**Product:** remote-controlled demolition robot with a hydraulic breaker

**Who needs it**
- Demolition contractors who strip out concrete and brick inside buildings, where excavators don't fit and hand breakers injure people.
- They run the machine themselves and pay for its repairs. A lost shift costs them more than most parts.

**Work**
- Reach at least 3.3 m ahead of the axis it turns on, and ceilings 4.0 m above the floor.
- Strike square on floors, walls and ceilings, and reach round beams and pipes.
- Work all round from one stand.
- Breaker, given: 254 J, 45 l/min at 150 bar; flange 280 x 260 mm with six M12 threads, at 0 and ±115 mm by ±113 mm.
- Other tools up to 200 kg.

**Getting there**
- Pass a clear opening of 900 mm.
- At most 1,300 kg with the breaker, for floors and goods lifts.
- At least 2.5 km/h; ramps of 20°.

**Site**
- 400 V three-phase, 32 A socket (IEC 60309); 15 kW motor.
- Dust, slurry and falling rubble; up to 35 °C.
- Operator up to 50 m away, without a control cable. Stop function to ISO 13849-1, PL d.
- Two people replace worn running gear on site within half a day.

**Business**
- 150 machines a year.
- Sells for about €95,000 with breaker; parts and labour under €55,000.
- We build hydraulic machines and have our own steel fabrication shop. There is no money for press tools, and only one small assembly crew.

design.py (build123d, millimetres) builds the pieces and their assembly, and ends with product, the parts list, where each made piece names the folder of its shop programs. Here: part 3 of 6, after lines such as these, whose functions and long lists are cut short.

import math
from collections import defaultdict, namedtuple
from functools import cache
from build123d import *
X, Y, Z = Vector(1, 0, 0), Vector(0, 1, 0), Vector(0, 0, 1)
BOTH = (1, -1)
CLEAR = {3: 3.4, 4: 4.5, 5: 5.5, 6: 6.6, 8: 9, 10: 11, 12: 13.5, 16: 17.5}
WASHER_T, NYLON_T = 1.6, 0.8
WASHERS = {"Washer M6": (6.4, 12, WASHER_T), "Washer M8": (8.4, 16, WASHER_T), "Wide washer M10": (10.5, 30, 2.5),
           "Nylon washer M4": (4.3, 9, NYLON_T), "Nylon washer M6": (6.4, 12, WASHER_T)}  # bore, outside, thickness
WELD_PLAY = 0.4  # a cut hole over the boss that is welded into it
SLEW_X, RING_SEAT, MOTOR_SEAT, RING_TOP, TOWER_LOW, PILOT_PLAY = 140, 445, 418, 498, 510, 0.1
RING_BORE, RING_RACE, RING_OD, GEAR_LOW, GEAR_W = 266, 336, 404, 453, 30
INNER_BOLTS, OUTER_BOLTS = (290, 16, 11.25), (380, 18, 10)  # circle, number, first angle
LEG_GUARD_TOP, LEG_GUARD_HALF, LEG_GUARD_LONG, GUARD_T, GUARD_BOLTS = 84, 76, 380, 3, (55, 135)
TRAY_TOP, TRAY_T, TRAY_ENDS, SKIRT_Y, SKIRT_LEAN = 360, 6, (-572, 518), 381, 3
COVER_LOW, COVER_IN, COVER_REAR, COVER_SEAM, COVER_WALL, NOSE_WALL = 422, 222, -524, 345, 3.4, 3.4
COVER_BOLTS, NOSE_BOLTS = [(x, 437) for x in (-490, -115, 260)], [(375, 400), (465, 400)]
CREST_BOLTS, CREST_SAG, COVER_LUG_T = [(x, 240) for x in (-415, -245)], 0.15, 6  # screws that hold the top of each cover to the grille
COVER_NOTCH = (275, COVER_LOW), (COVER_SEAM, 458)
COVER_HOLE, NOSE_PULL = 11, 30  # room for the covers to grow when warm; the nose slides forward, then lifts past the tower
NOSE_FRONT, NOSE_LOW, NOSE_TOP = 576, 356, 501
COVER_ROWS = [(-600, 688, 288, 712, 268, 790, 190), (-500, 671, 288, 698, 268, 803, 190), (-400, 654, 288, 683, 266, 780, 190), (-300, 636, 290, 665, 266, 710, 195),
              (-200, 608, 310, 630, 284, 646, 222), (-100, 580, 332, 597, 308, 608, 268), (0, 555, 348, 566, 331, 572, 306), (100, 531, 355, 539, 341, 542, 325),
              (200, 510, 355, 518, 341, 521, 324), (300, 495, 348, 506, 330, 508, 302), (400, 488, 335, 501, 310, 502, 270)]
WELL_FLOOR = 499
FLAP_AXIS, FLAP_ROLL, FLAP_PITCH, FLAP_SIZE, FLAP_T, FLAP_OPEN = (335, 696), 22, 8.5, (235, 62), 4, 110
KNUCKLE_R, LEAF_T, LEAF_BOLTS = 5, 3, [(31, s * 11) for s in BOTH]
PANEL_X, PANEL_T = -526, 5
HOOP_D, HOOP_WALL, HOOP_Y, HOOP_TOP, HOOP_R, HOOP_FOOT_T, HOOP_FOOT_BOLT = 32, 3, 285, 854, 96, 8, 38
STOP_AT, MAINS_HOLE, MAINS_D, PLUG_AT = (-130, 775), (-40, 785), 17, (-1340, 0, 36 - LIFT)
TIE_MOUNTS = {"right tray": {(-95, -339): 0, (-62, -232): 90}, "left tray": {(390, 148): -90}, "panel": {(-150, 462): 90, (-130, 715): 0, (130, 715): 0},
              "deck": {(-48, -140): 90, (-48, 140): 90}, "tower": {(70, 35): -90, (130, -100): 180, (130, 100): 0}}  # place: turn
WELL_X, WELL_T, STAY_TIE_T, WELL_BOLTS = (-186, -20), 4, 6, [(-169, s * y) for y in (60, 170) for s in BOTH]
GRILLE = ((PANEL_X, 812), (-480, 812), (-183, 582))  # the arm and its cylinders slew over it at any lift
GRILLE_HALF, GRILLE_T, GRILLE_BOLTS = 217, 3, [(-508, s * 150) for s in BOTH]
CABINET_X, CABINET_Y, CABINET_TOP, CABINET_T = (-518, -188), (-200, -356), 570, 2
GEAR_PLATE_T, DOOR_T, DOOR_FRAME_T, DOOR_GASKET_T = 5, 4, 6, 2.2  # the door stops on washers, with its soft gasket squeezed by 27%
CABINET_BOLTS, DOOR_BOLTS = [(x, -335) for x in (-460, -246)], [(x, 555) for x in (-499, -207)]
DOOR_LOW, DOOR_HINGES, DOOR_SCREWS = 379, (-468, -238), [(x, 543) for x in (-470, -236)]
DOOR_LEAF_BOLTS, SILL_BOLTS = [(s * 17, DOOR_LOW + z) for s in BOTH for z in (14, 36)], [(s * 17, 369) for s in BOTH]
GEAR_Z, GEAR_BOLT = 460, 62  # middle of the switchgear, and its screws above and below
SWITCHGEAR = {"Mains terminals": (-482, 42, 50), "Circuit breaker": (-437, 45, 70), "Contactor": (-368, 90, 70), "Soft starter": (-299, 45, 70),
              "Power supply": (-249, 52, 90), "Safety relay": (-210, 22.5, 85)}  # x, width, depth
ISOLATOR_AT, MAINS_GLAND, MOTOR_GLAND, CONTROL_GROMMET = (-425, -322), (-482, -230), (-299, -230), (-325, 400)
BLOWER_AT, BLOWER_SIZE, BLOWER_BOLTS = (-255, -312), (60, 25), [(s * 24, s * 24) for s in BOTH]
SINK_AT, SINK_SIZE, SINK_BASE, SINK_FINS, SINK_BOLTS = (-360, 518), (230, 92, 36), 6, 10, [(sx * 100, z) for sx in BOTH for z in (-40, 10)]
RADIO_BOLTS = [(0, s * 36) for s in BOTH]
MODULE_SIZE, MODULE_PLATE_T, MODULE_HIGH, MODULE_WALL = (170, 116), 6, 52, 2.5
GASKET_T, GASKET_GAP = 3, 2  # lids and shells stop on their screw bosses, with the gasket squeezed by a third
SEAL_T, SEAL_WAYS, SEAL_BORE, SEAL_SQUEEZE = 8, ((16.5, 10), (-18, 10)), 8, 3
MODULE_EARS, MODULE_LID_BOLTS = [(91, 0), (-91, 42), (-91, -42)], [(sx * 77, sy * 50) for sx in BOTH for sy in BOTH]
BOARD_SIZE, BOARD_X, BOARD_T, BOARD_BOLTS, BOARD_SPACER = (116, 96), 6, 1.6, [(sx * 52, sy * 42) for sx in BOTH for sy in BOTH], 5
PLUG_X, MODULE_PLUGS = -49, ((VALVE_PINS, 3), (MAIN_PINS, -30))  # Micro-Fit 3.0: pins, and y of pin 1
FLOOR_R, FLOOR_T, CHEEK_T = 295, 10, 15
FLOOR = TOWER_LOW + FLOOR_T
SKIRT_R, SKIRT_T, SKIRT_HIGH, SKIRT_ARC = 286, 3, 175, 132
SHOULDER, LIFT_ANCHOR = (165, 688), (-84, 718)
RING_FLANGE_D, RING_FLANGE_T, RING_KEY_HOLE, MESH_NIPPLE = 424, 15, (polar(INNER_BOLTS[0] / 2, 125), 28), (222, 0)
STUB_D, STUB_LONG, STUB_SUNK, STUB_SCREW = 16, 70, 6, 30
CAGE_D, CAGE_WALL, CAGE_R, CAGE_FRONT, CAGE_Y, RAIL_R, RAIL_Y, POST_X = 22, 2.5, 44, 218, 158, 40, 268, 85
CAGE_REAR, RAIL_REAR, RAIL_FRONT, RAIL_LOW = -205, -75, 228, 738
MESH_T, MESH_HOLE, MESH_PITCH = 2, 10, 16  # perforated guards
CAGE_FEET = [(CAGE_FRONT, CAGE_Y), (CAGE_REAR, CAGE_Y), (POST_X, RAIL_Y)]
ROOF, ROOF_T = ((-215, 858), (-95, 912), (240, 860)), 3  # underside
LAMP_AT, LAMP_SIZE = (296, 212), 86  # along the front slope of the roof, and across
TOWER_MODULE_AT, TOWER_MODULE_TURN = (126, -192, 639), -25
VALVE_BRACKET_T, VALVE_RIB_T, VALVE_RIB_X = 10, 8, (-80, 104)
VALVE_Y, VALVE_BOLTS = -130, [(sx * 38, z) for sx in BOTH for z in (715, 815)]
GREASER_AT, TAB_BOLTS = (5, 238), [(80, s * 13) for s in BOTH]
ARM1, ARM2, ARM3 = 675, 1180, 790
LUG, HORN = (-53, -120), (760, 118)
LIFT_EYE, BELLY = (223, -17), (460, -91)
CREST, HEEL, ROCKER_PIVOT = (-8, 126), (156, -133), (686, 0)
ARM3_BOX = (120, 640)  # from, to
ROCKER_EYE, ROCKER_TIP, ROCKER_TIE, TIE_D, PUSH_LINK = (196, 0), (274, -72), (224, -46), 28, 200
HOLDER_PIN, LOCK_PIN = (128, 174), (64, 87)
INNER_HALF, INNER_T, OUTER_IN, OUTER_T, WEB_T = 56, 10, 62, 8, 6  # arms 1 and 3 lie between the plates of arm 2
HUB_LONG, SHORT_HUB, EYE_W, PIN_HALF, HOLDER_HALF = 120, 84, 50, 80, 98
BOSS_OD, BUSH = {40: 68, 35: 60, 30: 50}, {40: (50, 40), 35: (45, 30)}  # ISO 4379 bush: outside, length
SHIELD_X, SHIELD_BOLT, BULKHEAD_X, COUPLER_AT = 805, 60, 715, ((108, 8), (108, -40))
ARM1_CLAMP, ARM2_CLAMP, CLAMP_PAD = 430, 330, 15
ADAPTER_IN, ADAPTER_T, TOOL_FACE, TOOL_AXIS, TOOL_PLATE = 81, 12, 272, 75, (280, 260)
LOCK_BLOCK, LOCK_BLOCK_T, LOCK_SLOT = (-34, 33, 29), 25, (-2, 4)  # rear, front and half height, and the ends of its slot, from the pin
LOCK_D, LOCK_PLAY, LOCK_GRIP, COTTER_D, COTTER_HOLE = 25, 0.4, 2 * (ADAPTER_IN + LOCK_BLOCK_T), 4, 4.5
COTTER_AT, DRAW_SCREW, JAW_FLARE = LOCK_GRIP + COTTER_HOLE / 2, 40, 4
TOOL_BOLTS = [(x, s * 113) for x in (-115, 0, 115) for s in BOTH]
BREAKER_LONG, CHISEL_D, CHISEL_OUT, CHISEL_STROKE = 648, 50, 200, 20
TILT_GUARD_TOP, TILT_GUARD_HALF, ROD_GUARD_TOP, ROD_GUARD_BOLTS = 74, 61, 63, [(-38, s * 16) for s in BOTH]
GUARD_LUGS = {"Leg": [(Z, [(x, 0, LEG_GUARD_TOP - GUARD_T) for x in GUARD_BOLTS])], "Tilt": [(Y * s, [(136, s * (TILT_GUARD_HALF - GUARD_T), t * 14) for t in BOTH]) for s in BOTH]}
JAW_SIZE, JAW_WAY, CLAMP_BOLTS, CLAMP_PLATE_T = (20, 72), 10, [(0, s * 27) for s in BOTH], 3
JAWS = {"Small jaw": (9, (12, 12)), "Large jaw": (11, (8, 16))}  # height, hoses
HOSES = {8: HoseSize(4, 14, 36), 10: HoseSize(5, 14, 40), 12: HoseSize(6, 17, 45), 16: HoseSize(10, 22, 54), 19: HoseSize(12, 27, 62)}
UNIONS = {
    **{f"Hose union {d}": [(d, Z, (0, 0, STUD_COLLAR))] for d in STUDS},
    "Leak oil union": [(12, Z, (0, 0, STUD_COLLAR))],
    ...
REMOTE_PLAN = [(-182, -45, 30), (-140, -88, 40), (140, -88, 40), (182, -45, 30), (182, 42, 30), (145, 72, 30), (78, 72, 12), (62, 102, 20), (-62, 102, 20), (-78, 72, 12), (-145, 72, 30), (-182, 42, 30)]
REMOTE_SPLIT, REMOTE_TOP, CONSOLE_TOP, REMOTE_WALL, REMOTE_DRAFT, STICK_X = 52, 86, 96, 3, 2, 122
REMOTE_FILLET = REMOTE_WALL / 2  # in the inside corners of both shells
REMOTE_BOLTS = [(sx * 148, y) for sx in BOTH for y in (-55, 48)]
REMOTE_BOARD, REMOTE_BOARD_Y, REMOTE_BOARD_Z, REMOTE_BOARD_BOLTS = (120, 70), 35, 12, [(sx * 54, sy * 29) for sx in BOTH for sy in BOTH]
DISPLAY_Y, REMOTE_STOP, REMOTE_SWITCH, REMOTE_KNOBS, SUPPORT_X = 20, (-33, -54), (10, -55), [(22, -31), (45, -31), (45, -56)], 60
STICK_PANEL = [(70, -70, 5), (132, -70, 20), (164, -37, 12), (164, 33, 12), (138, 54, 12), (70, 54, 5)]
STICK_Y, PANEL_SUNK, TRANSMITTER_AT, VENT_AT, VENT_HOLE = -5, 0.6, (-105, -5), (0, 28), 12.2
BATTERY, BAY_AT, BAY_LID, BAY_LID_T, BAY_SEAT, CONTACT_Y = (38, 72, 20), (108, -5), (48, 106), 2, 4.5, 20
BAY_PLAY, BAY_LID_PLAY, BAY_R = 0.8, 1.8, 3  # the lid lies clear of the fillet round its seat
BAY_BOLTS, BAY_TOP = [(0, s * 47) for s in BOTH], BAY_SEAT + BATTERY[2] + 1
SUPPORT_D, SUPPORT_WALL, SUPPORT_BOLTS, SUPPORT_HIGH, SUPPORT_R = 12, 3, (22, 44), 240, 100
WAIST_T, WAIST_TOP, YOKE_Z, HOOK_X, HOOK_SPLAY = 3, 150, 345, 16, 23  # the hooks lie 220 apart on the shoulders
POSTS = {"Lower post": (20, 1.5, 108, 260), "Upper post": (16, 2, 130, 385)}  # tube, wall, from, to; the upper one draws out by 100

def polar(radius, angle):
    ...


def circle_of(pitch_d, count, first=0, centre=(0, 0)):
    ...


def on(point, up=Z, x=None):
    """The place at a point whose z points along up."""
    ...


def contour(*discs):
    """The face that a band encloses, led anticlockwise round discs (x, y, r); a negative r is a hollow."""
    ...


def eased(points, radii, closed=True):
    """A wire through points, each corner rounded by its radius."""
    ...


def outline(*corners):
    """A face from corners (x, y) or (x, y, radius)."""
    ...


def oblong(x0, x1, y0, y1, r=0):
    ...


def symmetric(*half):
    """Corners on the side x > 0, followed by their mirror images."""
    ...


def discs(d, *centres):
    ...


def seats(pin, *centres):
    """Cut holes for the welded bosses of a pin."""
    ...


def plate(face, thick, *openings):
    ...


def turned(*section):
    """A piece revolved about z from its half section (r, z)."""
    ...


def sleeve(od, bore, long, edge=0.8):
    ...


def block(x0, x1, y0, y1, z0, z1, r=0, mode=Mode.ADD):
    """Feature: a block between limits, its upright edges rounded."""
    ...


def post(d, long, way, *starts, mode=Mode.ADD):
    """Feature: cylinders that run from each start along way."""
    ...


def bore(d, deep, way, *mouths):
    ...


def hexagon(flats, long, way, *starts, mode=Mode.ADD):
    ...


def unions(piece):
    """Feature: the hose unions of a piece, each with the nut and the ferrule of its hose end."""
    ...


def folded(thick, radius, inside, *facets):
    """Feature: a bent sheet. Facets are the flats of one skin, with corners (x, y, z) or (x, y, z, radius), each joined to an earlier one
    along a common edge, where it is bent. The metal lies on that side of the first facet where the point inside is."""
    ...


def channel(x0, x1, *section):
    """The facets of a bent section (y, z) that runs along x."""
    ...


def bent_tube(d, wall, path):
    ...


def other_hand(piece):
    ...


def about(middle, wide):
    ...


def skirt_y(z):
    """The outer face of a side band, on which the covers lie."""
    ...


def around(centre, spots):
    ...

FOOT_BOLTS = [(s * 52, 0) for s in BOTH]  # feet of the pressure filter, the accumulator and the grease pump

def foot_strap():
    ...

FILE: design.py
def cabinet_end(*openings):
    back, front, low, top = CABINET_Y[0] - CABINET_T, CABINET_Y[1], TRAY_TOP + CABINET_T, CABINET_TOP - CABINET_T
    return plate(outline((front, low), (back, low, 3.5), (back, top, 3.5), (front, top)), CABINET_T, *openings)


@cache
def make_cabinet_rear():
    return cabinet_end()


@cache
def make_cabinet_front():
    return cabinet_end(discs(20, CONTROL_GROMMET))


@cache
def make_mounting_plate():
    face = oblong(CABINET_X[0] + 12, CABINET_X[1] - 11, *about(GEAR_Z, 150), 5)
    return plate(face, GEAR_PLATE_T, discs(4, *[(x, GEAR_Z + s * GEAR_BOLT) for x, _, _ in SWITCHGEAR.values() for s in BOTH], *around(SINK_AT, SINK_BOLTS)))


@cache
def make_heat_sink():
    """Origin: on the back of the cabinet; its fins point along y."""
    long, high, deep = SINK_SIZE
    with BuildPart() as sink:
        with BuildSketch(Plane.YZ):
            add(oblong(0, SINK_BASE, *about(0, high)))
            with Locations((deep / 2, 0)), GridLocations(0, (high - 2) / (SINK_FINS - 1), 1, SINK_FINS):
                Rectangle(deep, 2)
        extrude(amount=long / 2, both=True)
        bore(CLEAR[4], SINK_BASE, Y, *[(x, 0, z) for x, z in SINK_BOLTS])
    return sink.part


@cache
def make_cabinet_blower():
    """Origin: under the cabinet's roof. It draws from below and blows rearward over the switchgear."""
    wide, high = BLOWER_SIZE
    with BuildPart() as blower:
        block(*about(0, wide), *about(0, wide), -high, 0, 5)
        bore(38, high - 3, Z, (0, 0, -high))
        block(-wide / 2, 0, -16, 16, 3 - high, -3, mode=Mode.SUBTRACT)
        post(22, high - 5, -Z, (0, 0, -3))
        bore(4, 10, -Z, *BLOWER_BOLTS)
    return blower.part


def door_rim(thick, hole, low, inset=0):
    x0, x1, sill, top = CABINET_X[0] + 4 + CABINET_T, CABINET_X[1] - 4 - CABINET_T, DOOR_LOW + 9, CABINET_TOP - CABINET_T
    mouth = outline((x0 + 9, sill, 4), (x1 - 9, sill, 4), (x1 - 9, top - 36, 5), (x1 - 34, top - 11, 5), (x0 + 34, top - 11, 5), (x0 + 9, top - 36, 5))
    return plate(oblong(x0 + inset, x1 - inset, low + inset, top - inset), thick, mouth, discs(hole, *DOOR_BOLTS))


def on_hinges(spots):
    return [p for x in DOOR_HINGES for p in around((x, 0), spots)]

@cache
def make_door_frame():
    with BuildPart() as frame:
        add(door_rim(DOOR_FRAME_T, 6, TRAY_TOP + CABINET_T))
        bore(4, DOOR_FRAME_T, Z, *on_hinges(SILL_BOLTS))
    return frame.part


@cache
def make_door_gasket():  # keeps dust and spray from the switchgear, and holds no pressure
    return door_rim(DOOR_GASKET_T, 12.2, DOOR_LOW, 1)


@cache
def make_earth_stud():
    return turned((0, 0), (2.75, 0), (2.75, 1), (2, 1), (2, 8), (0, 8))


@cache
def make_cabinet_door():
    return plate(oblong(*CABINET_X, DOOR_LOW, CABINET_TOP, 5), DOOR_T, discs(CLEAR[6], *DOOR_BOLTS), discs(4, *on_hinges(DOOR_LEAF_BOLTS), *DOOR_SCREWS))


@cache
def make_door_hinge():
    """Origin: on the face of the door, at the height of the tracks' underside."""
    with BuildPart() as hinge:
        block(-26, 26, TRAY_TOP + 3, DOOR_LOW + 45, 0, LEAF_T, 3)
        block(-26, 26, TRAY_TOP + 3, DOOR_LOW - 3, -DOOR_T - WASHER_T, 0, 3)
        post(7, 52, X, (-26, DOOR_LOW - 1, 4))
        bore(CLEAR[4], 12, -Z, *raised(DOOR_LEAF_BOLTS + SILL_BOLTS, LEAF_T))
    return hinge.part


@cache
def make_switchgear(name):
    """Origin: on the mounting plate, z toward the door, y up."""
    _, wide, deep = SWITCHGEAR[name]
    with BuildPart() as unit:
        block(-wide / 2, wide / 2, -52, 52, 0, deep, 2)
        block(-wide / 2 + 4, wide / 2 - 4, -18, 18, deep, deep + 8, 2)
        block(-10, 10, -GEAR_BOLT - 7, GEAR_BOLT + 7, 0, 4, 3)
        bore(CLEAR[4], 4, Z, *[(0, s * GEAR_BOLT, 0) for s in BOTH])
    return unit.part


@cache
def make_main_switch():
    """Origin: under the cabinet's roof."""
    with BuildPart() as switch:
        block(-26, 26, -24, 24, -55, 0, 4)
        post(22, 14, Z, (0, 0, 0))
    return switch.part


@cache
def make_switch_handle():
    with BuildPart() as handle:
        block(-32, 32, -32, 32, 0, 5, 6)
        post(54, 20, Z, (0, 0, 0))
        post(12, 66, Z, (0, 0, 0))  # the shaft brings the grip up under the flap
        post(40, 6, Z, (0, 0, 66))
        block(-24, 24, -6, 6, 72, 90, 4)
        bore(22, 14, Z, (0, 0, 0))
    return handle.part


@cache
def make_cable_gland():
    with BuildPart() as gland:
        post(25, 10, -Z, (0, 0, 0))
        hexagon(30, 6, Z, (0, 0, 0))
        post(28, 26, Z, (0, 0, 0))
        bore(MAINS_D, 36, Z, (0, 0, -10))
    return gland.part


@cache
def make_gland_nut():
    return plate(outline(*circle_of(35, 6)), 5, discs(25, (0, 0)))


@cache
def make_earth_terminal():  # its clamps stand above the sill
    with BuildPart() as terminal:
        block(-16, 16, -7, 7, 0, 48)
        bore(6, 12, Z, (0, 0, 0))
    return terminal.part


@cache
def make_radio_module():
    with BuildPart() as radio:
        block(-22, 22, -28, 28, 0, 30, 5)
        block(-8, 8, -43, 43, 0, 4, 4)
        bore(CLEAR[4], 4, Z, *RADIO_BOLTS)
    return radio.part


# ---------------------------------------------------------------- control module
@cache
def make_module_plate():
    return plate(oblong(-MODULE_SIZE[0] / 2 - 13, MODULE_SIZE[0] / 2 + 13, -MODULE_SIZE[1] / 2, MODULE_SIZE[1] / 2, 10), MODULE_PLATE_T,
                 oblong(-120, -MODULE_SIZE[0] / 2, -31, 31, 6), discs(CLEAR[5], *MODULE_EARS), discs(4, *MODULE_LID_BOLTS), discs(3, *around((BOARD_X, 0), BOARD_BOLTS)))


def pegs(d, z0, z1, spots, draft=0.6, mode=Mode.ADD):
    """Feature: moulded bosses or holes that narrow from z0 to z1."""
    long = abs(z1 - z0)
    add([Solid.make_cone(d / 2, d / 2 - long * math.tan(math.radians(draft)), long, Plane(on((*p, z0), Z * (z1 - z0)))) for p in spots], mode=mode)


def lid_form(wall):
    """The outside of the lid, or what lies a wall inside it; its corners are hollowed for the screws."""
    x, y, well = MODULE_SIZE[0] / 2 - wall, MODULE_SIZE[1] / 2 - wall, 17
    corner = [(x, y - well, 4 - wall), (x - well, y - well, 6 + wall), (x - well, y, 4 - wall)]
    with BuildPart() as form:
        extrude(outline(*symmetric(*[(a, -b, r) for a, b, r in reversed(corner)], *corner)), MODULE_HIGH - wall, taper=1)
        fillet(form.edges().group_by(Axis.Z)[-1], 2.9 - wall)
        if not wall:
            block(-x - 0.5, x + 0.5, -y - 0.5, y + 0.5, 0, 3, 8)
    return form.part


def module_mouth(over=0):
    return outline(*symmetric((34 + over, 0), (32 + over, 22 + over, 5)))


@cache
def make_module_lid():
    with BuildPart() as lid:
        add(lid_form(0))
        add(lid_form(MODULE_WALL), mode=Mode.SUBTRACT)
        pegs(8, 0, -GASKET_GAP, MODULE_LID_BOLTS)
        bore(CLEAR[4], 3 + GASKET_GAP, -Z, *raised(MODULE_LID_BOLTS, 3))
        extrude(Plane.YZ.offset(-MODULE_SIZE[0] / 2) * module_mouth(), 4, both=True, mode=Mode.SUBTRACT)
    return lid.part


@cache
def make_module_gasket():
    x, y = MODULE_SIZE[0] / 2, MODULE_SIZE[1] / 2
    corner = [(x - 6, y - 17, 2), (x - 17, y - 17, 6), (x - 17, y - 6, 2)]
    return plate(oblong(-x, x, -y, y, 8), GASKET_T, outline(*symmetric(*[(a, -b, r) for a, b, r in reversed(corner)], *corner)), discs(8.4, *MODULE_LID_BOLTS))


@cache
def make_harness_seal():
    """Fills the mouth of the lid, which presses its two slits shut; the bundles are filled with sealant where they pass."""
    slits = [oblong(*about(y, 0.4), z, 30) for y, z in SEAL_WAYS]
    return plate(module_mouth(SEAL_SQUEEZE), SEAL_T, discs(SEAL_BORE, *SEAL_WAYS), *slits)


@cache
def make_control_board():
    pegs_of_plugs = [(PLUG_X - 4.3, y + along) for pins, y in MODULE_PLUGS for along in (2.15, 1.5 * len(pins) - 5.15)]
    return plate(oblong(*about(0, BOARD_SIZE[0]), *about(0, BOARD_SIZE[1])), BOARD_T, discs(3.2, *BOARD_BOLTS), discs(3, *pegs_of_plugs))


@cache
def make_board_spacer():
    return sleeve(6, 3.2, BOARD_SPACER, 0.2)


# ---------------------------------------------------------------- covers
def cover_sections():
    """Splines across the inside of the left cover: skirt, shoulder, crest and the well in which the tower turns."""
    curves = []
    for x, shoulder, knee_y, knee_z, crest_y, crest_z, inner_y in COVER_ROWS:
        corners = [Vector(x, *p) for p in ((skirt_y(COVER_LOW - 40), COVER_LOW - 40), (skirt_y(shoulder), shoulder), (knee_y, knee_z), (crest_y, crest_z), (inner_y, crest_z), (inner_y - 18, WELL_FLOOR), (120, WELL_FLOOR))]
        poles = [corners[0]]
        for a, b in zip(corners, corners[1:]):
            step = (b - a) * min(1 / 3, 30 / (b - a).length)
            poles += [a + step, b - step, b]
        spans = len(poles) - 3
        curves.append(Edge.make_bspline(poles, [0, 0, 0, *range(spans + 1), spans, spans, spans], 3))
    return curves


@cache
def cover_skin():
    return Shell.make_loft([Wire([curve]) for curve in cover_sections()]).face()


def on_crest(x, y, side=1):
    """The place under the crest of a cover; its z points out through the cover, and its x outboard."""
    point, normal = cover_skin().find_intersection_points(Axis((x, y, HOOP_TOP), -Z))[0]
    return on((x, side * y, point.Z), (normal.X / normal.Z, 0, 1), Y * side)


@cache
def make_cover_lug():
    root = GRILLE_HALF + GRILLE_T - CREST_BOLTS[0][1]
    return plate(outline((root, -9), (9, -9, 8), (9, 9, 8), (root, 9)), COVER_LUG_T, discs(6, (0, 0)))


def flap_hinge(side):
    """The place of a flap's hinge behind the rear panel; its axis is y."""
    return Pos(PANEL_X - PANEL_T - KNUCKLE_R, side * FLAP_AXIS[0], FLAP_AXIS[1]) * Rot(-side * FLAP_ROLL, 0, 0)


FLAP_SKEW = FLAP_SIZE[0] * math.sin(math.radians(FLAP_PITCH)) * math.tan(math.radians(FLAP_ROLL))  # keeps its long edges in line with the machine
FLAP_FACE = Rot(0, FLAP_PITCH, 0) * Pos(0, 0, -KNUCKLE_R)  # the top of the shut flap, seen from its hinge


def flap_notch():
    """The cover's cut-out for a flap: the ends (x, z) of its outer edge, and the y of its inner edge."""
    corner = lambda x, y: (flap_hinge(1) * FLAP_FACE * Pos(x, y, -FLAP_T)).position
    long, half = FLAP_SIZE[0] + 2.5, FLAP_SIZE[1] / 2 + 2
    return [(p.X, p.Z - 1) for p in (corner(0, half), corner(long, half + FLAP_SKEW))], corner(0, -half).Y


@cache
def make_cover_flap():  # over the main switch on the right and the oil filler on the left; flat
    (long, wide), start, skew = FLAP_SIZE, KNUCKLE_R + 2, FLAP_SKEW
    return plate(outline((start, -wide / 2, 3), (long, skew - wide / 2, 5), (long, skew + wide / 2, 8), (start, wide / 2, 3)), FLAP_T, discs(4, *LEAF_BOLTS), discs(26, (long, skew)))


def hinge_key(turn, r, long):
    """Feature: the sector inside the knuckle that ends a flap's swing."""
    with BuildSketch(Plane.XY, mode=Mode.PRIVATE) as blade:
        add(oblong(0, r, -long / 2, long / 2))
    return Solid.revolve(blade.sketch.face(), turn, Axis((0, 0, 0), -Y))


@cache
def make_hinge_bracket():
    with BuildPart() as part:
        block(KNUCKLE_R - LEAF_T, KNUCKLE_R, -20, 20, -40, -KNUCKLE_R - 1.5)
        for s in BOTH:
            post(2 * KNUCKLE_R, 10, Y * s, (0, s * 10, 0))
            block(KNUCKLE_R - LEAF_T, KNUCKLE_R, s * 10, s * 20, -10, 0)
        bore(4, 36, Y, (0, -18, 0))
        add(hinge_key(40 + FLAP_OPEN, 4.1, 32.2), mode=Mode.SUBTRACT)
        bore(CLEAR[4], LEAF_T, -X, *[(KNUCKLE_R, y, -x) for x, y in LEAF_BOLTS])
    return part.part


@cache
def make_hinge_leaf():
    with BuildPart() as part:
        face = outline((0, -9.9), (8, -9.9), (8, -20, 2), (40, -20, 3), (40, 20, 3), (8, 20, 2), (8, 9.9), (0, 9.9))
        add(FLAP_FACE * plate(face, LEAF_T, discs(CLEAR[4], *LEAF_BOLTS)))
        post(2 * KNUCKLE_R, 19.8, Y, (0, -9.9, 0))
        post(4, 35.8, Y, (0, -17.9, 0))
        add(hinge_key(40, 4, 32))
    return part.part


@cache
def make_left_cover():
    skin = cover_skin()
    with BuildPart() as cover:
        add(Solid.thicken(skin, COVER_WALL if skin.normal_at().Z > 0 else -COVER_WALL))
        block(COVER_REAR, COVER_SEAM - 1, COVER_IN, 400, COVER_LOW, 900, mode=Mode.INTERSECT)
        extrude(Plane.XZ.offset(-400) * outline(*COVER_NOTCH, (COVER_SEAM, COVER_LOW)), 40, dir=-Y, mode=Mode.SUBTRACT)
        (rear, front), inner = flap_notch()
        extrude(Plane.XZ.offset(-inner) * outline(rear, (*front, 6), (front[0], HOOP_TOP), (rear[0], HOOP_TOP)), 100, dir=Y, mode=Mode.SUBTRACT)
        bore(COVER_HOLE, 20, -Y, *[(x, 390, z) for x, z in COVER_BOLTS])
        with Locations(*[on_crest(*at) for at in CREST_BOLTS]):
            Cylinder(COVER_HOLE / 2, 4 * COVER_WALL, mode=Mode.SUBTRACT)
    return cover.part


@cache
def make_right_cover():
    return other_hand(make_left_cover())


def nose_body(wall):
    low, top = NOSE_LOW - 30, NOSE_TOP + wall
    plan = lambda z, front: Pos(0, 0, z) * oblong(COVER_SEAM - 200, front + wall, -skirt_y(z) - wall, skirt_y(z) + wall, 60 + wall)
    with BuildPart() as nose:
        loft([plan(low, NOSE_FRONT + 3), plan(top, NOSE_FRONT - 14)], ruled=True)
        fillet(nose.edges().group_by(Axis.Z)[-1], 32 + wall)
    return nose.part


@cache
def make_nose_cover():
    with BuildPart() as cover:
        add(nose_body(NOSE_WALL))
        add(nose_body(0), mode=Mode.SUBTRACT)
        block(COVER_SEAM + 1, 700, -400, 400, NOSE_LOW, 600, mode=Mode.INTERSECT)
        bore(COVER_HOLE, 800, -Y, *[(x, 400, z) for x, z in NOSE_BOLTS])
        bore(2 * FLOOR_R + 6, 20, Z, (SLEW_X - NOSE_PULL, 0, NOSE_TOP - 10))
    return cover.part


@cache
def make_grille():
    """Screwed down at both ends. Its turned-up cheeks stiffen it, shut the gaps to the covers and carry their lugs."""
    (x0, z0), (x1, z1), (x2, z2) = GRILLE
    half, sole, low = GRILLE_HALF, GRILLE_HALF - 14, WELL_FLOOR + WELL_T + GRILLE_T
    slope = Plane(origin=(x1, 0, z1), x_dir=(x2 - x1, 0, z2 - z1), z_dir=(z1 - z2, 0, x2 - x1))
    on_slope = lambda x: (x, z1 + (z2 - z1) * (x - x1) / (x2 - x1))
    rear, front = on_slope(-445), on_slope(x2 - 16)
    crest = [(x, round(on_crest(x, CREST_BOLTS[0][1]).position.Z) + 2, r) for x, r in ((-196, 10), (-300, 150), (-385, 100), (-433, 4))]
    edge = [(x1, z1), rear, front, (x2, z2)]
    with BuildPart() as grille:
        folded(GRILLE_T, 4, (0, 0, 0), [(x0, half, z0), (x0, -half, z0), (x1, -half, z1), (x1, half, z1)],
               [(x, s * half, z) for s in BOTH for x, z in edge[::s]],
               [(x2, *c) for c in symmetric((sole, low), (sole, low + 10), (half, low + 10), (half, z2 - 20), (half, z2))],
               [(x2, sole, low), (x2, -sole, low), (x2 + 24, -sole, low, 4), (x2 + 24, sole, low, 4)],
               *[[(x, s * half, *z) for x, *z in (rear, front, (front[0] + 14, front[1] + 23, 4), *crest)] for s in BOTH],
               *[[(x2, s * half, low + 10), (x2, s * half, z2 - 20), (x2 + 20, s * half, z2 - 20, 5), (x2 + 48, s * half, low + 10, 4)] for s in BOTH])
        with BuildSketch(slope):
            with Locations((170, 0)), GridLocations(14, 200, 20, 2):
                SlotOverall(170, 8, rotation=90)
        extrude(amount=-GRILLE_T, mode=Mode.SUBTRACT)
        bore(CLEAR[6], GRILLE_T, -Z, *raised(GRILLE_BOLTS, z1), *raised(WELL_BOLTS, low))
    return grille.part


# ---------------------------------------------------------------- tower
@cache
def make_tower_floor():
    stubs = discs(STUB_D + WELD_PLAY, *[(x, s * y) for x, y in CAGE_FEET for s in BOTH])
    key_hole = discs(RING_KEY_HOLE[1], RING_KEY_HOLE[0])  # each screw of the inner ring comes under it as the tower turns
    return plate(discs(2 * FLOOR_R, (0, 0)), FLOOR_T, discs(112, (0, 0)), oblong(-102, 0, -42, 42, 12), discs(CLEAR[12], *circle_of(*OUTER_BOLTS)), stubs, key_hole,
                 discs(8, *TAB_BOLTS), discs(6, *around(GREASER_AT, FOOT_BOLTS), MESH_NIPPLE), discs(5, *TIE_MOUNTS["tower"]))


def ring_flange_blank():
    return plate(discs(RING_FLANGE_D, (0, 0)), RING_FLANGE_T, discs(RING_RACE + 4, (0, 0)), discs(CLEAR[12], *circle_of(*OUTER_BOLTS)))


@cache
def make_ring_flange():
    """Welded under the floor. Its recess, which seats and centres the slewing ring, is milled after welding."""
    with BuildPart() as flange:
        add(ring_flange_blank())
        bore(RING_OD + PILOT_PLAY, RING_FLANGE_T, Z, (0, 0, TOWER_LOW - RING_TOP))
    return flange.part


@cache
def make_floor_plug():
    r = RING_KEY_HOLE[1] / 2
    return turned((0, -9), (r - 1, -9), (r + 0.3, -7), (r + 0.3, 0), (r + 3, 0), (r + 3, 3, 2), (0, 3))


@cache
def make_cage_stub():
    with BuildPart() as stub:
        post(STUB_D, STUB_LONG, Z, (0, 0, -STUB_SUNK))
        bore(6, STUB_D, -X, (STUB_D / 2, 0, STUB_SCREW))
    return stub.part


@cache
def make_tower_cheek():
    face = contour((-185, FLOOR, 0), (185, FLOOR, 0), (275, 560, -90), (*SHOULDER, 52), (*LIFT_ANCHOR, 46))
    window = contour((-44, 638, 24), (68, 638, 33), (72, 685, 33), (-18, 694, 24))  # for the arm's hoses; the bridge over it ties the two pins together
    return plate(face, CHEEK_T, seats(40, SHOULDER, LIFT_ANCHOR), window, discs(22, (84, 546)))


@cache
def make_tower_brace():
    return plate(oblong(-OUTER_IN, OUTER_IN, FLOOR, 610), 10, oblong(-30, 30, 545, 590, 12))


def roof_plane(k):
    """The underside of the rear (0) or front (1) slope of a roof, from its rear edge."""
    (x0, z0), (x1, z1) = ROOF[k:k + 2]
    return Plane(origin=(x0, 0, z0), x_dir=(x1 - x0, 0, z1 - z0), z_dir=(z0 - z1, 0, x1 - x0))


def under_roof(k, x):
    """The point at x on the axis of a tube that lies under a slope of the roof."""
    slope = roof_plane(k)
    start = slope.origin - slope.z_dir * CAGE_D / 2
    return start + slope.x_dir * ((x - start.X) / slope.x_dir.X)


def cage_path():
    front, rear = CAGE_FRONT, -88
    return eased([(front, 0, FLOOR), under_roof(1, front), under_roof(1, rear), (CAGE_REAR, 0, 800), (CAGE_REAR, 0, FLOOR)], [0, CAGE_R, CAGE_R, CAGE_R, 0], False)


def lamp_rail_path():
    return eased([under_roof(1, RAIL_REAR), under_roof(1, RAIL_FRONT), (RAIL_FRONT, 0, RAIL_LOW), (POST_X + CAGE_D / 2, 0, RAIL_LOW)], [0, RAIL_R, RAIL_R, 0], False)


@cache
def make_cover_washer():
    """Its collar takes the screw's force past the plastic."""
    return turned((3.2, -COVER_WALL), (4.5, -COVER_WALL), (4.5, 0), (9, 0), (9, WASHER_T), (3.2, WASHER_T))


@cache
def make_washer(name):
    bore_d, od, thick = WASHERS[name]
    return plate(discs(od, (0, 0)), thick, discs(bore_d, (0, 0)))


@cache
def make_tube_plug(d=CAGE_D, wall=CAGE_WALL):
    r = d / 2 - wall
    ribs = [corner for z in (-13, -9, -5) for corner in ((r - 0.5, z), (r + 0.6, z + 3))]
    return turned((0, -13), *ribs, (r - 0.5, -1), (r - 0.5, 0), (d / 2 - 0.5, 0), (d / 2 - 0.5, 4, 3), (0, 4))


@cache
def make_cage_hoop():
    with BuildPart() as hoop:
        add(bent_tube(CAGE_D, CAGE_WALL, cage_path()))
        bore(CLEAR[6], CAGE_D, X, *[(x, 0, FLOOR + STUB_SCREW) for x in (CAGE_FRONT, CAGE_REAR)])
    return hoop.part


@cache
def make_lamp_rail():
    return bent_tube(CAGE_D, CAGE_WALL, lamp_rail_path())


def under_rail(x):
    return x, under_roof(1, x).Z - CAGE_D / 2 / roof_plane(1).z_dir.Z


def post_length():
    return under_rail(POST_X)[1] - FLOOR


@cache
def make_cage_post():
    with BuildPart() as tube:
        post(CAGE_D, post_length() + 10, Z, (0, 0, 0))
        bore(CAGE_D - 2 * CAGE_WALL, post_length() + 10, Z, (0, 0, 0))
        split(bisect_by=Plane(origin=(0, 0, post_length()), z_dir=roof_plane(1).z_dir), keep=Keep.BOTTOM)
        bore(CLEAR[6], CAGE_D, X, (0, 0, STUB_SCREW))
    return tube.part


def perforated(face, centre, columns, rows):
    with BuildPart() as guard:
        with BuildSketch():
            add(face)
            with Locations(centre), HexLocations(MESH_PITCH / 2, columns, rows):
                Circle(MESH_HOLE / 2, mode=Mode.SUBTRACT)
        extrude(amount=MESH_T)
    return guard.part


@cache
def make_valve_guard():
    rear, front, low = -105, POST_X - CAGE_D / 2, 665
    return perforated(outline((front, low), under_rail(front), under_rail(RAIL_REAR + 5), (rear, 850, 20), (rear, low, 20)), (-15, 766), 11, 11)


@cache
def make_lamp_guard():
    rear, front, low = POST_X + CAGE_D / 2, RAIL_FRONT - CAGE_D / 2, RAIL_LOW + CAGE_D / 2
    return perforated(outline((rear, low), (front, low, RAIL_R - 8), (*under_rail(front), RAIL_R - 8), under_rail(rear)), (152, 797), 7, 4)


@cache
def make_left_roof():
    (x0, z0), (x1, z1), (x2, z2) = ROOF
    y0, y1 = CAGE_Y - 14, RAIL_Y + 16
    with BuildPart() as roof:
        folded(ROOF_T, 6, (0, 0, 2000), [(x1, y0, z1), (x1, y1, z1), (x2, y1, z2, 22), (x2, y0, z2, 10)], [(x1, y0, z1), (x1, y1, z1), (x0, y0 + 60, z0, 20), (x0, y0, z0, 8)])
        bore(CLEAR[8], ROOF_T, roof_plane(1).z_dir, roof_plane(1).from_local_coords(LAMP_AT))
    return roof.part


@cache
def make_right_roof():
    return other_hand(make_left_roof())


@cache
def make_tower_skirt():
    with BuildPart() as skirt:
        with BuildSketch(Plane.XZ.rotated((0, 0, 180 - SKIRT_ARC / 2))):
            add(oblong(SKIRT_R, SKIRT_R + SKIRT_T, 0, SKIRT_HIGH))
        revolve(axis=Axis.Z, revolution_arc=SKIRT_ARC)
    return skirt.part


@cache
def make_valve_bracket():
    rear, front = VALVE_RIB_X[0], VALVE_RIB_X[1] + VALVE_RIB_T
    face = outline((rear, FLOOR), (front, FLOOR), (front, 832, 10), (-56, 832, 10), (-56, 712, 10), (rear, 690, 10))
    return plate(face, VALVE_BRACKET_T, discs(CLEAR[8], *VALVE_BOLTS), oblong(-57, 92, 620, 688, 8))


VALVE_SPAN = VALVE_Y + VALVE_BRACKET_T, -OUTER_IN - CHEEK_T  # from the bracket to the tower's cheek


@cache
def make_valve_tie():  # ties the bracket's rear edge to the cheek
    return plate(oblong(*VALVE_SPAN, 610, 678), VALVE_RIB_T)


@cache
def make_valve_gusset():  # ties the bracket's front edge to the cheek, and backs it up to its top
    bracket, cheek = VALVE_SPAN
    return plate(outline((bracket, 566), (cheek, 566), (cheek, 700, 20), (bracket + 12, 822, 5), (bracket, 822)), VALVE_RIB_T)


@cache
def make_module_bracket():
    return plate(outline((FLOOR - TOWER_MODULE_AT[2], -52), (100, -52, 10), (100, 52, 10), (FLOOR - TOWER_MODULE_AT[2], 52)), 6, discs(5, *MODULE_EARS), oblong(-140, -82, 0, 32, 6))


@cache
def make_arm_valve_block():
    """Five proportional sections over an inlet with the pressure sensors. Origin: on its bracket, at the height of the tracks' underside."""
    with BuildPart() as valve:
        block(-52, 52, -30, 0, 542, 828)
        block(-56, 90, -30, 0, 620, 688)  # port plate
        block(-32, 50, -115, -30, 542, 626, 4)
        post(22, 16, -Y, (-25, -115, 565), (22, -115, 565), (0, -115, 602))
        levels = range(648, 820, 40)
        extrude([Pos(0, 0, z - 19) * oblong(-46, 46, -110, -30, 3) for z in levels], 38, dir=Z)
        post(32, 55, -X, *[(-46, y, z) for y in (-52, -90) for z in levels])  # coils
        post(26, 20, X, *[(46, -70, z) for z in levels])
        hexagon(19, 10, -Y, *[(s * 22, -110, z) for s in BOTH for z in levels])
        unions("Arm valve block")
        bore(8, 16, -Y, *[(x, 0, z) for x, z in VALVE_BOLTS])
    return valve.part


@cache
def make_grease_pump():
    with BuildPart() as pump:
        post(76, 150, Z, (0, 0, 70))
        fillet(pump.edges().group_by(Axis.Z)[-1], 14)
        foot_strap()
        block(-38, 38, -32, 32, 0, 70, 12)
        unions("Grease pump")
    return pump.part


@cache
def make_work_lamp():
    """Origin: on its lug, under the roof; it shines along x."""
    half, z = LAMP_SIZE / 2, -LAMP_SIZE / 2 - 12
    with BuildPart() as lamp:
        extrude(Plane.YZ.offset(-30) * oblong(-half, half, z - half, z + half, 14), 58, dir=X)
        with Locations(*[(-30, y, z) for y in range(-30, 31, 10)]):
            Box(30, 5, LAMP_SIZE, mode=Mode.SUBTRACT)  # fins
        block(-12, 12, -14, 14, -14, 0, 3)
        bore(8, 16, -Z, (0, 0, 0))
        bore(LAMP_SIZE - 6, 4, -X, (28, 0, z))
    return lamp.part


@cache
def make_lamp_lens():
    with BuildPart() as lens:
        post(LAMP_SIZE - 6, 6, Z, (0, 0, 0))
        post(18, 8, Z, (0, 0, 0), *circle_of(48, 6))
    return lens.part


# ---------------------------------------------------------------- arm
@cache
def make_first_arm_side():
    face = contour((*LUG, 45), (150, -158, -100), (ARM1, 0, 54), (*HORN, 46), (505, 258, -200), (0, 0, 58), (-146, -28, -80))
    return plate(face, INNER_T, seats(40, (0, 0), LUG, (ARM1, 0), HORN))


@cache
def make_clamp_pad():
    return plate(oblong(-16, 16, -42, 42, 5), CLAMP_PAD, discs(6, *CLAMP_BOLTS))


def web(long, half, *openings):
    return plate(oblong(0, long, -half, half), WEB_T, *openings)


@cache
def make_first_arm_web():
    return web(575, INNER_HALF - INNER_T)


@cache
def make_second_arm_side():
    face = contour((0, 0, 52), (125, -355, -300), (*BELLY, 48), (700, -162, -120), (ARM2, 0, 50))
    return plate(face, OUTER_T, seats(40, (0, 0), LIFT_EYE), seats(35, BELLY, (ARM2, 0)), oblong(400, 565, -8, 30, 18),
                 discs(6, *around((ARM2_CLAMP, -10), CLAMP_BOLTS)), discs(6, *[(SHIELD_X + s * SHIELD_BOLT, 22) for s in BOTH]))


@cache
def make_second_arm_top():
    return web(1015, OUTER_IN)


@cache
def make_second_arm_floor():
    return web(695, OUTER_IN)


@cache
def make_tail_doubler():
    face = outline((-45, -45, 44), (166, -45, 8), (174, 16, 30), (285, 22, 8), (285, 44, 8), (-45, 45, 44))
    return plate(face, OUTER_T, seats(40, (0, 0)), outline((104, 24, 8), (160, 24, 8), (144, -18, 16), (104, -18, 16)), discs(9, (270, 33)))


@cache
def make_eye_doubler():
    """Lies inside arm 2, where the cylinder that lifts it bends it most; its rear edge clears the folded arm 1."""
    face = outline((56, 32, 4), (154, -51, 12), (201, -66, 40), (440, -130, 10), (338, -55, 30), (338, 32, 8))
    return plate(face, CHEEK_T, seats(40, LIFT_EYE))


@cache
def make_nose_doubler():
    return plate(outline((-235, -36, 10), (43, -44, 42), (43, 44, 42), (-235, 43, 10)), 5, seats(35, (0, 0)), oblong(-205, -115, -16, 22, 8))


@cache
def make_coupler_bracket():
    y = OUTER_IN + OUTER_T
    return plate(outline((y, -38), (y + 16, -66, 10), (134, -66, 14), (134, 36, 14), (y, 36)), 8, discs(22.4, COUPLER_AT[0]), discs(16.4, COUPLER_AT[1]))


@cache
def make_coupler_shield():
    """Origin: on the side of the arm."""
    with BuildPart() as shield:
        folded(GUARD_T, 4, (0, 0, 0), [(-80, 0, 62), (80, 0, 62), (80, 10, 62), (125, 10, 62, 6), (125, 82, 62, 8), (-125, 82, 62, 8), (-125, 10, 62, 6), (-80, 10, 62)], [(-80, 0, 62), (80, 0, 62), (80, 0, 8, 6), (-80, 0, 8, 6)])
        bore(CLEAR[6], GUARD_T, Y, *[(s * SHIELD_BOLT, 0, 22) for s in BOTH])
    return shield.part


@cache
def make_quick_coupler():
    """Flat-face coupling pair, ISO 16028, on a bulkhead stem, with its two hose ends. Origin: on the bracket."""
    low, top = (seat[2] + way.Z * HOSES[d].long for d, way, seat in UNIONS["Quick coupler"])
    with BuildPart() as coupler:
        add(turned((0, low), (10, low), (10, -38), (11, -36), (11, 0), (15, 0), (15, 34), (18, 36), (18, 58), (16.5, 60), (18, 62), (18, 78), (13, 82), (13, 136), (11.5, 138), (11.5, top), (0, top)))
        hexagon(32, 14, Z, (0, 0, 0))
        hexagon(27, 16, Z, (0, 0, 94), (0, 0, 118))
    return coupler.part


@cache
def make_coupler_nut():
    return plate(outline(*circle_of(34, 6)), 8, discs(22, (0, 0)))


@cache
def make_grease_coupler():
    """Two sizes under the oil couplings, so that the lines can't be swapped. Origin: on the bracket."""
    low, top = (seat[2] + way.Z * HOSES[d].long for d, way, seat in UNIONS["Grease coupler"])
    with BuildPart() as coupler:
        add(turned((0, low), (6, low), (6, -32), (8, -30), (8, 0), (11, 0), (11, 24), (14, 26), (14, 42), (13, 43), (14, 44), (14, 58), (9, 61), (9, 100), (8, 101), (8, top), (0, top)))
        hexagon(24, 10, Z, (0, 0, 0))
        hexagon(19, 12, Z, (0, 0, 68), (0, 0, 86))
    return coupler.part


@cache
def make_grease_coupler_nut():
    return plate(outline(*circle_of(25, 6)), 6, discs(16, (0, 0)))


def jaw_profile(name):
    """Across the hoses; the jaw's back lies at the top."""
    high, hoses = JAWS[name]
    return oblong(*about(0, JAW_SIZE[1]), 0, high) - [disc for s, d in zip(BOTH, hoses) for disc in discs(d, (s * JAW_WAY, 0))]


@cache
def make_jaw(name):
    """Origin: between its two hoses, which run along x."""
    with BuildPart() as jaw:
        extrude(Plane.YZ * jaw_profile(name), JAW_SIZE[0] / 2, both=True)
        bore(CLEAR[6], JAWS[name][0], Z, *CLAMP_BOLTS)
    return jaw.part


@cache
def make_clamp_plate():
    return plate(oblong(*about(0, JAW_SIZE[0]), *about(0, JAW_SIZE[1]), 2), CLAMP_PLATE_T, discs(CLEAR[6], *CLAMP_BOLTS))


@cache
def make_clamp_nut():
    return plate(oblong(*about(0, JAW_SIZE[0]), *about(0, JAW_SIZE[1]), 2), 6, discs(6, *CLAMP_BOLTS))


@cache
def make_third_arm_side():
    face = contour((0, 0, 48), (*HEEL, 44), (330, -132, -90), (ARM3, 0, 42), (180, 134, -90), (*CREST, 38), (-140, 74, -100))
    return plate(face, INNER_T, seats(35, (0, 0), CREST, HEEL, ROCKER_PIVOT, (ARM3, 0)))


@cache
def make_third_arm_top():
    return web(ARM3_BOX[1] - ARM3_BOX[0], INNER_HALF - INNER_T)


@cache
def make_third_arm_floor():  # runs on between the heels, so that the box is shut where they bend the arm most
    long = ARM3_BOX[1] - ARM3_BOX[0]
    return web(long, INNER_HALF - INNER_T, oblong(long - 35, long - 23, -22, 22, 5))


@cache
def make_tilt_guard():
    half, top, head, long = TILT_GUARD_HALF, TILT_GUARD_TOP, -85, 445
    side = [(long, -36, 6), (44, -36, 6), (44, 36, 30), (-38, 36, 10), (-50, 12, 6), (head + 24, 12, 6), (head + 8, top - 12)]
    with BuildPart() as guard:
        folded(GUARD_T, 4, (0, 0, 0), [(long, half, top), (long, -half, top), (head + 8, -half, top), (head + 8, 9 - half, top), (head, 9 - half, top), (head, half - 9, top), (head + 8, half - 9, top), (head + 8, half, top)],
               *[[(head + 8, s * half, top), (long, s * half, top), *((x, s * half, *z) for x, *z in side)] for s in BOTH],
               [(head, 9 - half, top), (head, half - 9, top), (head - 10, half - 9, top - 22, 4), (head - 10, 9 - half, top - 22, 4)])
        for way, lugs in GUARD_LUGS["Tilt"]:
            bore(CLEAR[8], GUARD_T, way, *lugs)
    return guard.part


@cache
def make_rod_guard():
    half, top = 55, ROD_GUARD_TOP
    with BuildPart() as guard:
        folded(GUARD_T, 4, (0, 0, 0), *channel(-372, -26, (half, -30), (half, top), (-half, top), (-half, -30)))
        bore(BOSS_OD[35] + 8, 2 * half, Y, (0, -half, 0))
        bore(CLEAR[8], GUARD_T, -Z, *[(*p, top) for p in ROD_GUARD_BOLTS])
    return guard.part


@cache
def make_rocker():
    return plate(contour((0, 0, 42), (105, -85, -85), (*ROCKER_TIP, 42), (125, -70, 145)), CHEEK_T, seats(35, (0, 0), ROCKER_EYE, ROCKER_TIP))


@cache
def make_rocker_tie():
    return plate(discs(TIE_D, (0, 0)), 2 * OUTER_IN)


@cache
def make_push_link_side():
    return plate(oblong(0, PUSH_LINK, -20, 20), 8, seats(35, (0, 0), (PUSH_LINK, 0)))


@cache
def make_push_link_face():
    return plate(oblong(24, PUSH_LINK - 24, -36, 36), 4)


@cache
def make_holder_cheek():
    return plate(contour((0, 0, 42), (*HOLDER_PIN, 42)), CHEEK_T, seats(35, (0, 0), HOLDER_PIN), discs(40 + WELD_PLAY, LOCK_PIN))

@cache
def make_holder_tube():
    return sleeve(40, LOCK_D + LOCK_PLAY, 2 * PIN_HALF)


@cache
def make_adapter_cheek():
    """Two flared jaws that seat on the bosses of the holder, and the notch for a lock block between them."""
    foot, jaw = TOOL_FACE - ADAPTER_T, BOSS_OD[35] / 2
    (x, z), (lx, lz), (_, front, half) = HOLDER_PIN, LOCK_PIN, LOCK_BLOCK
    half += WELD_PLAY / 2
    face = outline((foot, TOOL_AXIS - 130), (foot, TOOL_AXIS + 132), (x + 40, z + 56, 30), (x - 22, z + 56, 10), (x - 22, z - 30), (lx - 20, lz + half + 12, 6), (lx - 20, lz + half),
                   (lx + front, lz + half), (lx + front, lz - half), (-22, lz - half, 12), (-22, -56, 10))
    return plate(face, ADAPTER_T, *[contour((a, b, jaw), (a - 60, b, jaw + JAW_FLARE)) & oblong(a - 40, foot, *about(b, 100)) for a, b in ((0, 0), HOLDER_PIN)])


def lock_block_blank():
    rear, front, half = LOCK_BLOCK
    return plate(oblong(rear, front, -half, half, 3), LOCK_BLOCK_T, contour(*[(x, 0, (LOCK_D + LOCK_PLAY) / 2) for x in LOCK_SLOT]))


@cache
def make_lock_block():
    """Its screw bears on the lock pin with 20 kN and draws the jaws on to the bosses; the slot leaves room to take up wear."""
    with BuildPart() as part:
        add(lock_block_blank())
        bore(12, -LOCK_BLOCK[0], -X, (0, 0, LOCK_BLOCK_T / 2))
    return part.part


@cache
def make_adapter_plate():
    return plate(oblong(-TOOL_PLATE[0] / 2, TOOL_PLATE[0] / 2, -TOOL_PLATE[1] / 2, TOOL_PLATE[1] / 2, 18), ADAPTER_T, discs(CLEAR[12], *TOOL_BOLTS))


def lock_pin_section():
    r, end = LOCK_D / 2, -LOCK_GRIP - 20
    return [(0, 10), (17, 10), (19, 8), (19, 0), (r, 0), (r, end + 6), (r - 2.5, end), (0, end)]


@cache
def make_lock_pin():
    with BuildPart() as pin:
        add(turned(*lock_pin_section()))
        bore(COTTER_HOLE, 30, X, (-15, 0, -COTTER_AT))
    return pin.part


@cache
def make_cotter_clip():
    path = eased([(32, 0), (-60, 0), (-60, 26), (-34, 26), (-19, 6), (0, 16.5), (19, 6), (32, 14)], [0, 12, 12, 12, 6, (LOCK_D + COTTER_D) / 2 - 0.05, 6, 0], False)
    with BuildPart() as clip:
        with BuildSketch(Plane(origin=path @ 0, z_dir=path % 0)):
            Circle(COTTER_D / 2)
        sweep(path=path)
    return clip.part


# Breaker rows: distance from its flange, half width, rear, front, corner radius
BREAKER_ROWS = [(14, 88, -92, 92, 40), (70, 74, -82, 82, 36), (150, 66, -78, 76, 26), (330, 64, -76, 78, 26), (400, 63, -76, 66, 10), (520, 62, -76, 72, 10), (590, 62, -76, 76, 10)]


@cache
def make_breaker():
    """One-piece body. Origin: the middle of its flange, z toward the chisel, x to the front."""
    with BuildPart() as body:
        loft([Pos(0, 0, z) * oblong(rear, front, -half, half, r) for z, half, rear, front, r in BREAKER_ROWS], ruled=True)
        block(-TOOL_PLATE[0] / 2, TOOL_PLATE[0] / 2, -TOOL_PLATE[1] / 2, TOOL_PLATE[1] / 2, 0, 18, 18)
        loft([Pos(0, 0, z) * oblong(-84 - g, 78 + g, -64 - g, 64 + g, 18) for z, g in ((578, -4), (592, 6), (636, 6), (BREAKER_LONG, -4))], ruled=True)  # wear collar
        extrude(Plane.XZ * outline((-60, 450), (-94, 480, 15), (-94, 600), (-45, 600), (-45, 470, 10)), 72, both=True)  # housing of the retainer's lock
        post(130, 34, -X, (-72, 0, 150))  # accumulator
        hexagon(14, 6, -X, *[(-106, y, 150 + z) for y, z in circle_of(104, 8)])
        for s in BOTH:
            extrude(Plane.YZ.offset(-70) * outline((s * 55, 50), (s * 104, 70, 10), (s * 104, 112, 10), (s * 55, 150)), 120, dir=X)  # port bosses
            extrude(Plane.XZ.offset(-s * 60) * oblong(-44, 50, 165, 470, 10), 12, dir=Y * s, mode=Mode.SUBTRACT)  # side panels
            extrude(Plane.YZ.offset(62) * oblong(s * 20, s * 42, 518, 568, 10), 20, dir=X, mode=Mode.SUBTRACT)  # retainer bars
            bore(16, 8, Y * -s, (-74, s * 72, 520))
        unions("Breaker")
        bore(12, 18, Z, *TOOL_BOLTS)
        bore(CHISEL_D + 0.2, 220, -Z, (0, 0, BREAKER_LONG))
        bore(CHISEL_D + 11, 20 + CHISEL_STROKE, -Z, (0, 0, BREAKER_LONG - 120))
        for s in BOTH:
            block(-CHISEL_D / 2, CHISEL_D / 2, s * (CHISEL_D / 2 - 5.8), s * (CHISEL_D / 2 + 2), BREAKER_LONG - 114, BREAKER_LONG - 86)
    return body.part


@cache
def make_chisel():
    r = CHISEL_D / 2
    with BuildPart() as chisel:
        add(turned((0, -195), (r, -195), (r, -140), (r + 5, -140), (r + 5, -120), (r, -120), (r, CHISEL_OUT - 75), (2, CHISEL_OUT), (0, CHISEL_OUT)))
        for s in BOTH:
            block(-r, r, s * (r - 6), s * r, -116, -84 + CHISEL_STROKE, mode=Mode.SUBTRACT)  # flats for the retainer bars
    return chisel.part


# ---------------------------------------------------------------- remote
def remote_half(wall, z, corner):
    """The outside of one half of the housing, or what lies a wall inside it, from the split to z."""
    plan = outline(*REMOTE_PLAN)
    plan = Pos(0, 0, REMOTE_SPLIT) * (Face(plan.outer_wire().offset_2d(-wall)) if wall else plan)
    up = Z * (z - REMOTE_SPLIT)
    with BuildPart() as half:
        extrude(plan if plan.normal_at().dot(up) > 0 else -plan, up.length - wall, taper=REMOTE_DRAFT)
        fillet(half.edges().group_by(Axis((0, 0, 0), up))[-1], corner - wall)
    return half.part


def remote_crown(wall):
    low, ridge, half = REMOTE_SPLIT + 8, CONSOLE_TOP + 18 - wall, 62 - wall
    with BuildPart() as crown:
        extrude(Plane.YZ * outline((wall - 79, low), (98 - wall, low), (96 - wall, ridge, 12 - wall), (72 + wall / 2, ridge, 10 - wall),
                                   (62 + wall / 2, CONSOLE_TOP - wall, 4 + wall), (wall - 78, CONSOLE_TOP - wall, 9 - wall)), half + 3, both=True)
        for s in BOTH:
            split(bisect_by=Plane(origin=(s * half, 0, CONSOLE_TOP), z_dir=(s, 0, math.tan(math.radians(REMOTE_DRAFT)))), keep=Keep.BOTTOM)
        fillet([e for f in crown.faces() if abs(f.normal_at().X) > 0.9 for e in f.edges() if e.center().Z > low + 1], 5 - wall)
        add(remote_half(wall, REMOTE_TOP, 14))
        fillet(crown.edges(Select.NEW), REMOTE_FILLET + wall)
        for s in () if wall else BOTH:  # sunk panels round the sticks
            extrude(Pos(0, 0, REMOTE_TOP - PANEL_SUNK) * outline(*[(s * x, y, r) for x, y, r in STICK_PANEL]), 1, taper=-10, mode=Mode.SUBTRACT)
    return crown.part


@cache
def make_remote_top():
    with BuildPart() as shell:
        add(remote_crown(0))
        add(remote_crown(REMOTE_WALL), mode=Mode.SUBTRACT)
        pegs(8.6, REMOTE_TOP - 2, REMOTE_SPLIT - GASKET_GAP, REMOTE_BOLTS)
        fillet(shell.edges(Select.NEW), REMOTE_FILLET / 2)
        pegs(3.3, REMOTE_SPLIT - GASKET_GAP, REMOTE_TOP - 6, REMOTE_BOLTS, mode=Mode.SUBTRACT)
        bore(40.4, 10, -Z, *[(s * STICK_X, STICK_Y, REMOTE_TOP) for s in BOTH])
        bore(22.4, 10, -Z, (*REMOTE_STOP, CONSOLE_TOP))
        bore(12.4, 10, -Z, (*REMOTE_SWITCH, CONSOLE_TOP))
        bore(10.4, 10, -Z, *[(*p, CONSOLE_TOP) for p in REMOTE_KNOBS])
        block(-40.3, 40.3, DISPLAY_Y - 23.3, DISPLAY_Y + 23.3, CONSOLE_TOP - 10, CONSOLE_TOP, mode=Mode.SUBTRACT)
    return shell.part


REMOTE_BACK = Pos(0, REMOTE_PLAN[1][1], REMOTE_SPLIT) * Rot(REMOTE_DRAFT, 0, 0) * Pos(0, 0, -REMOTE_SPLIT)  # the wall that carries the shoulder support
REMOTE_VENT = Pos(REMOTE_PLAN[0][0], 0, REMOTE_SPLIT) * Rot(0, -REMOTE_DRAFT, 0) * on((0, VENT_AT[0], VENT_AT[1] - REMOTE_SPLIT), -X)


def flat_at(z):
    """The largest flat face at a height of the part that is being built."""
    return faces().filter_by(Plane.XY).filter_by_position(Axis.Z, z - 0.01, z + 0.01).sort_by(SortBy.AREA)[-1]


def battery_bay(wall):
    """Feature: the rebate for the battery's lid and its pocket under the right stick, or what lies a wall outside them."""
    for (wide, long), play, mouth, deep in ((BAY_LID, BAY_LID_PLAY, 0, BAY_SEAT), (BATTERY[:2], BAY_PLAY, BAY_SEAT, BAY_TOP)):
        face = oblong(*about(BAY_AT[0], wide + 2 * (play + wall)), *about(BAY_AT[1], long + 2 * (play + wall)), BAY_R + wall)
        extrude(face, deep + wall, taper=1, mode=Mode.SUBTRACT)
        fillet(flat_at(deep + wall).edges(), min(REMOTE_FILLET + wall, (deep - mouth) / 2))
        fillet(flat_at(mouth + wall).inner_wires().edges(), REMOTE_FILLET)


def remote_hull():
    with BuildPart() as hull:
        add(remote_half(0, 0, 16))
        battery_bay(0)
        bore(4, 7.5, Z, *raised(around(BAY_AT, BAY_BOLTS), BAY_SEAT))
        pegs(10.4, 0, REMOTE_SPLIT - REMOTE_WALL, REMOTE_BOLTS, mode=Mode.SUBTRACT)
    return hull.part


def moulded_tub():
    posts = around((0, REMOTE_BOARD_Y), REMOTE_BOARD_BOLTS)
    with BuildPart() as room:
        add(remote_half(REMOTE_WALL, 0, 16))
        battery_bay(REMOTE_WALL)
        pegs(15.4, 0, REMOTE_SPLIT, REMOTE_BOLTS, mode=Mode.SUBTRACT)
        fillet(room.edges(Select.NEW).filter_by_position(Axis.Z, 0, REMOTE_BOARD_Z), REMOTE_FILLET / 2)
        pegs(6.4, 0, REMOTE_BOARD_Z, posts, mode=Mode.SUBTRACT)
        fillet(room.edges(Select.NEW), REMOTE_FILLET / 2)
        pegs(2.3, REMOTE_BOARD_Z, REMOTE_WALL, posts)
        pegs(9, 0, BAY_SEAT + 10, around(BAY_AT, BAY_BOLTS), mode=Mode.SUBTRACT)
    with BuildPart() as shell:
        add(remote_hull())
        add(room.part, mode=Mode.SUBTRACT)
        bore(4.6, REMOTE_SPLIT, Z, *REMOTE_BOLTS)
        bore(14.4, REMOTE_WALL, Z, (BAY_AT[0], BAY_AT[1] + CONTACT_Y, BAY_TOP))
    return shell.part


def support_holes(y=0):
    return [(REMOTE_BACK * Pos(s * SUPPORT_X, y, z)).position for s in BOTH for z in SUPPORT_BOLTS]


@cache
def make_remote_tub():
    with BuildPart() as shell:
        add(moulded_tub())
        bore(CLEAR[4], REMOTE_WALL + 1, Plane(REMOTE_BACK).y_dir, *support_holes())
        bore(VENT_HOLE, REMOTE_WALL + 1, -Plane(REMOTE_VENT).z_dir, REMOTE_VENT.position)
    return shell.part


def support_path(start=0):
    top = SUPPORT_HIGH - SUPPORT_R
    y, z = polar(SUPPORT_R, 140)
    end = Vector(0, y - SUPPORT_R, top + z)
    return Wire([Edge.make_line((0, 0, start), (0, 0, top)), Edge.make_tangent_arc((0, 0, top), Z, end), Edge.make_line(end, end + Vector(0, -z, y) * 0.3)])


@cache
def make_waist_plate():
    """Origin: on the back of the tub; its wings are bent round the operator."""
    flat, (out, back), (d, _, foot, _) = SUPPORT_X + 16, polar(55, 20), POSTS["Lower post"]
    middle = symmetric((flat, 6), (flat, WAIST_TOP), (d / 2 + 0.1, WAIST_TOP, 3), (d / 2 + 0.1, foot))
    with BuildPart() as part:
        folded(WAIST_T, 6, -Y, [(x, 0, *z) for x, *z in middle],
               *[[(s * flat, 0, 6), (s * flat, 0, WAIST_TOP), (s * (flat + out), -back, WAIST_TOP, 45), (s * (flat + out), -back, 6, 45)] for s in BOTH])
        bore(CLEAR[4], WAIST_T, -Y, *[(s * SUPPORT_X, 0, z) for s in BOTH for z in SUPPORT_BOLTS])
    return part.part


@cache
def make_post(name):
    d, wall, foot, top = POSTS[name]
    return plate(discs(d, (0, 0)), top - foot, discs(d - 2 * wall, (0, 0)))


@cache
def make_post_plug():
    return make_tube_plug(*POSTS["Upper post"][:2])


@cache
def make_post_clamp():
    """Origin: on the end of the lower post."""
    a, b = (d / 2 for d, *_ in POSTS.values())
    return turned((a, -35), (13, -35), (16, -25, 10), (16, 30, 10), (12, 42), (b, 42), (b, 0), (a, 0))


@cache
def make_yoke_plate():
    return plate(outline(*symmetric((28, -8, 6), (52, 48, 8))), WAIST_T)


@cache
def make_shoulder_hook():
    return bent_tube(SUPPORT_D, SUPPORT_WALL, support_path())


@cache
def make_stop_transmitter():
    return plate(oblong(-16, 16, -24, 24, 3), 14)


@cache
def make_shoulder_pad():
    return bent_tube(SUPPORT_D + 14, 7, support_path(90))
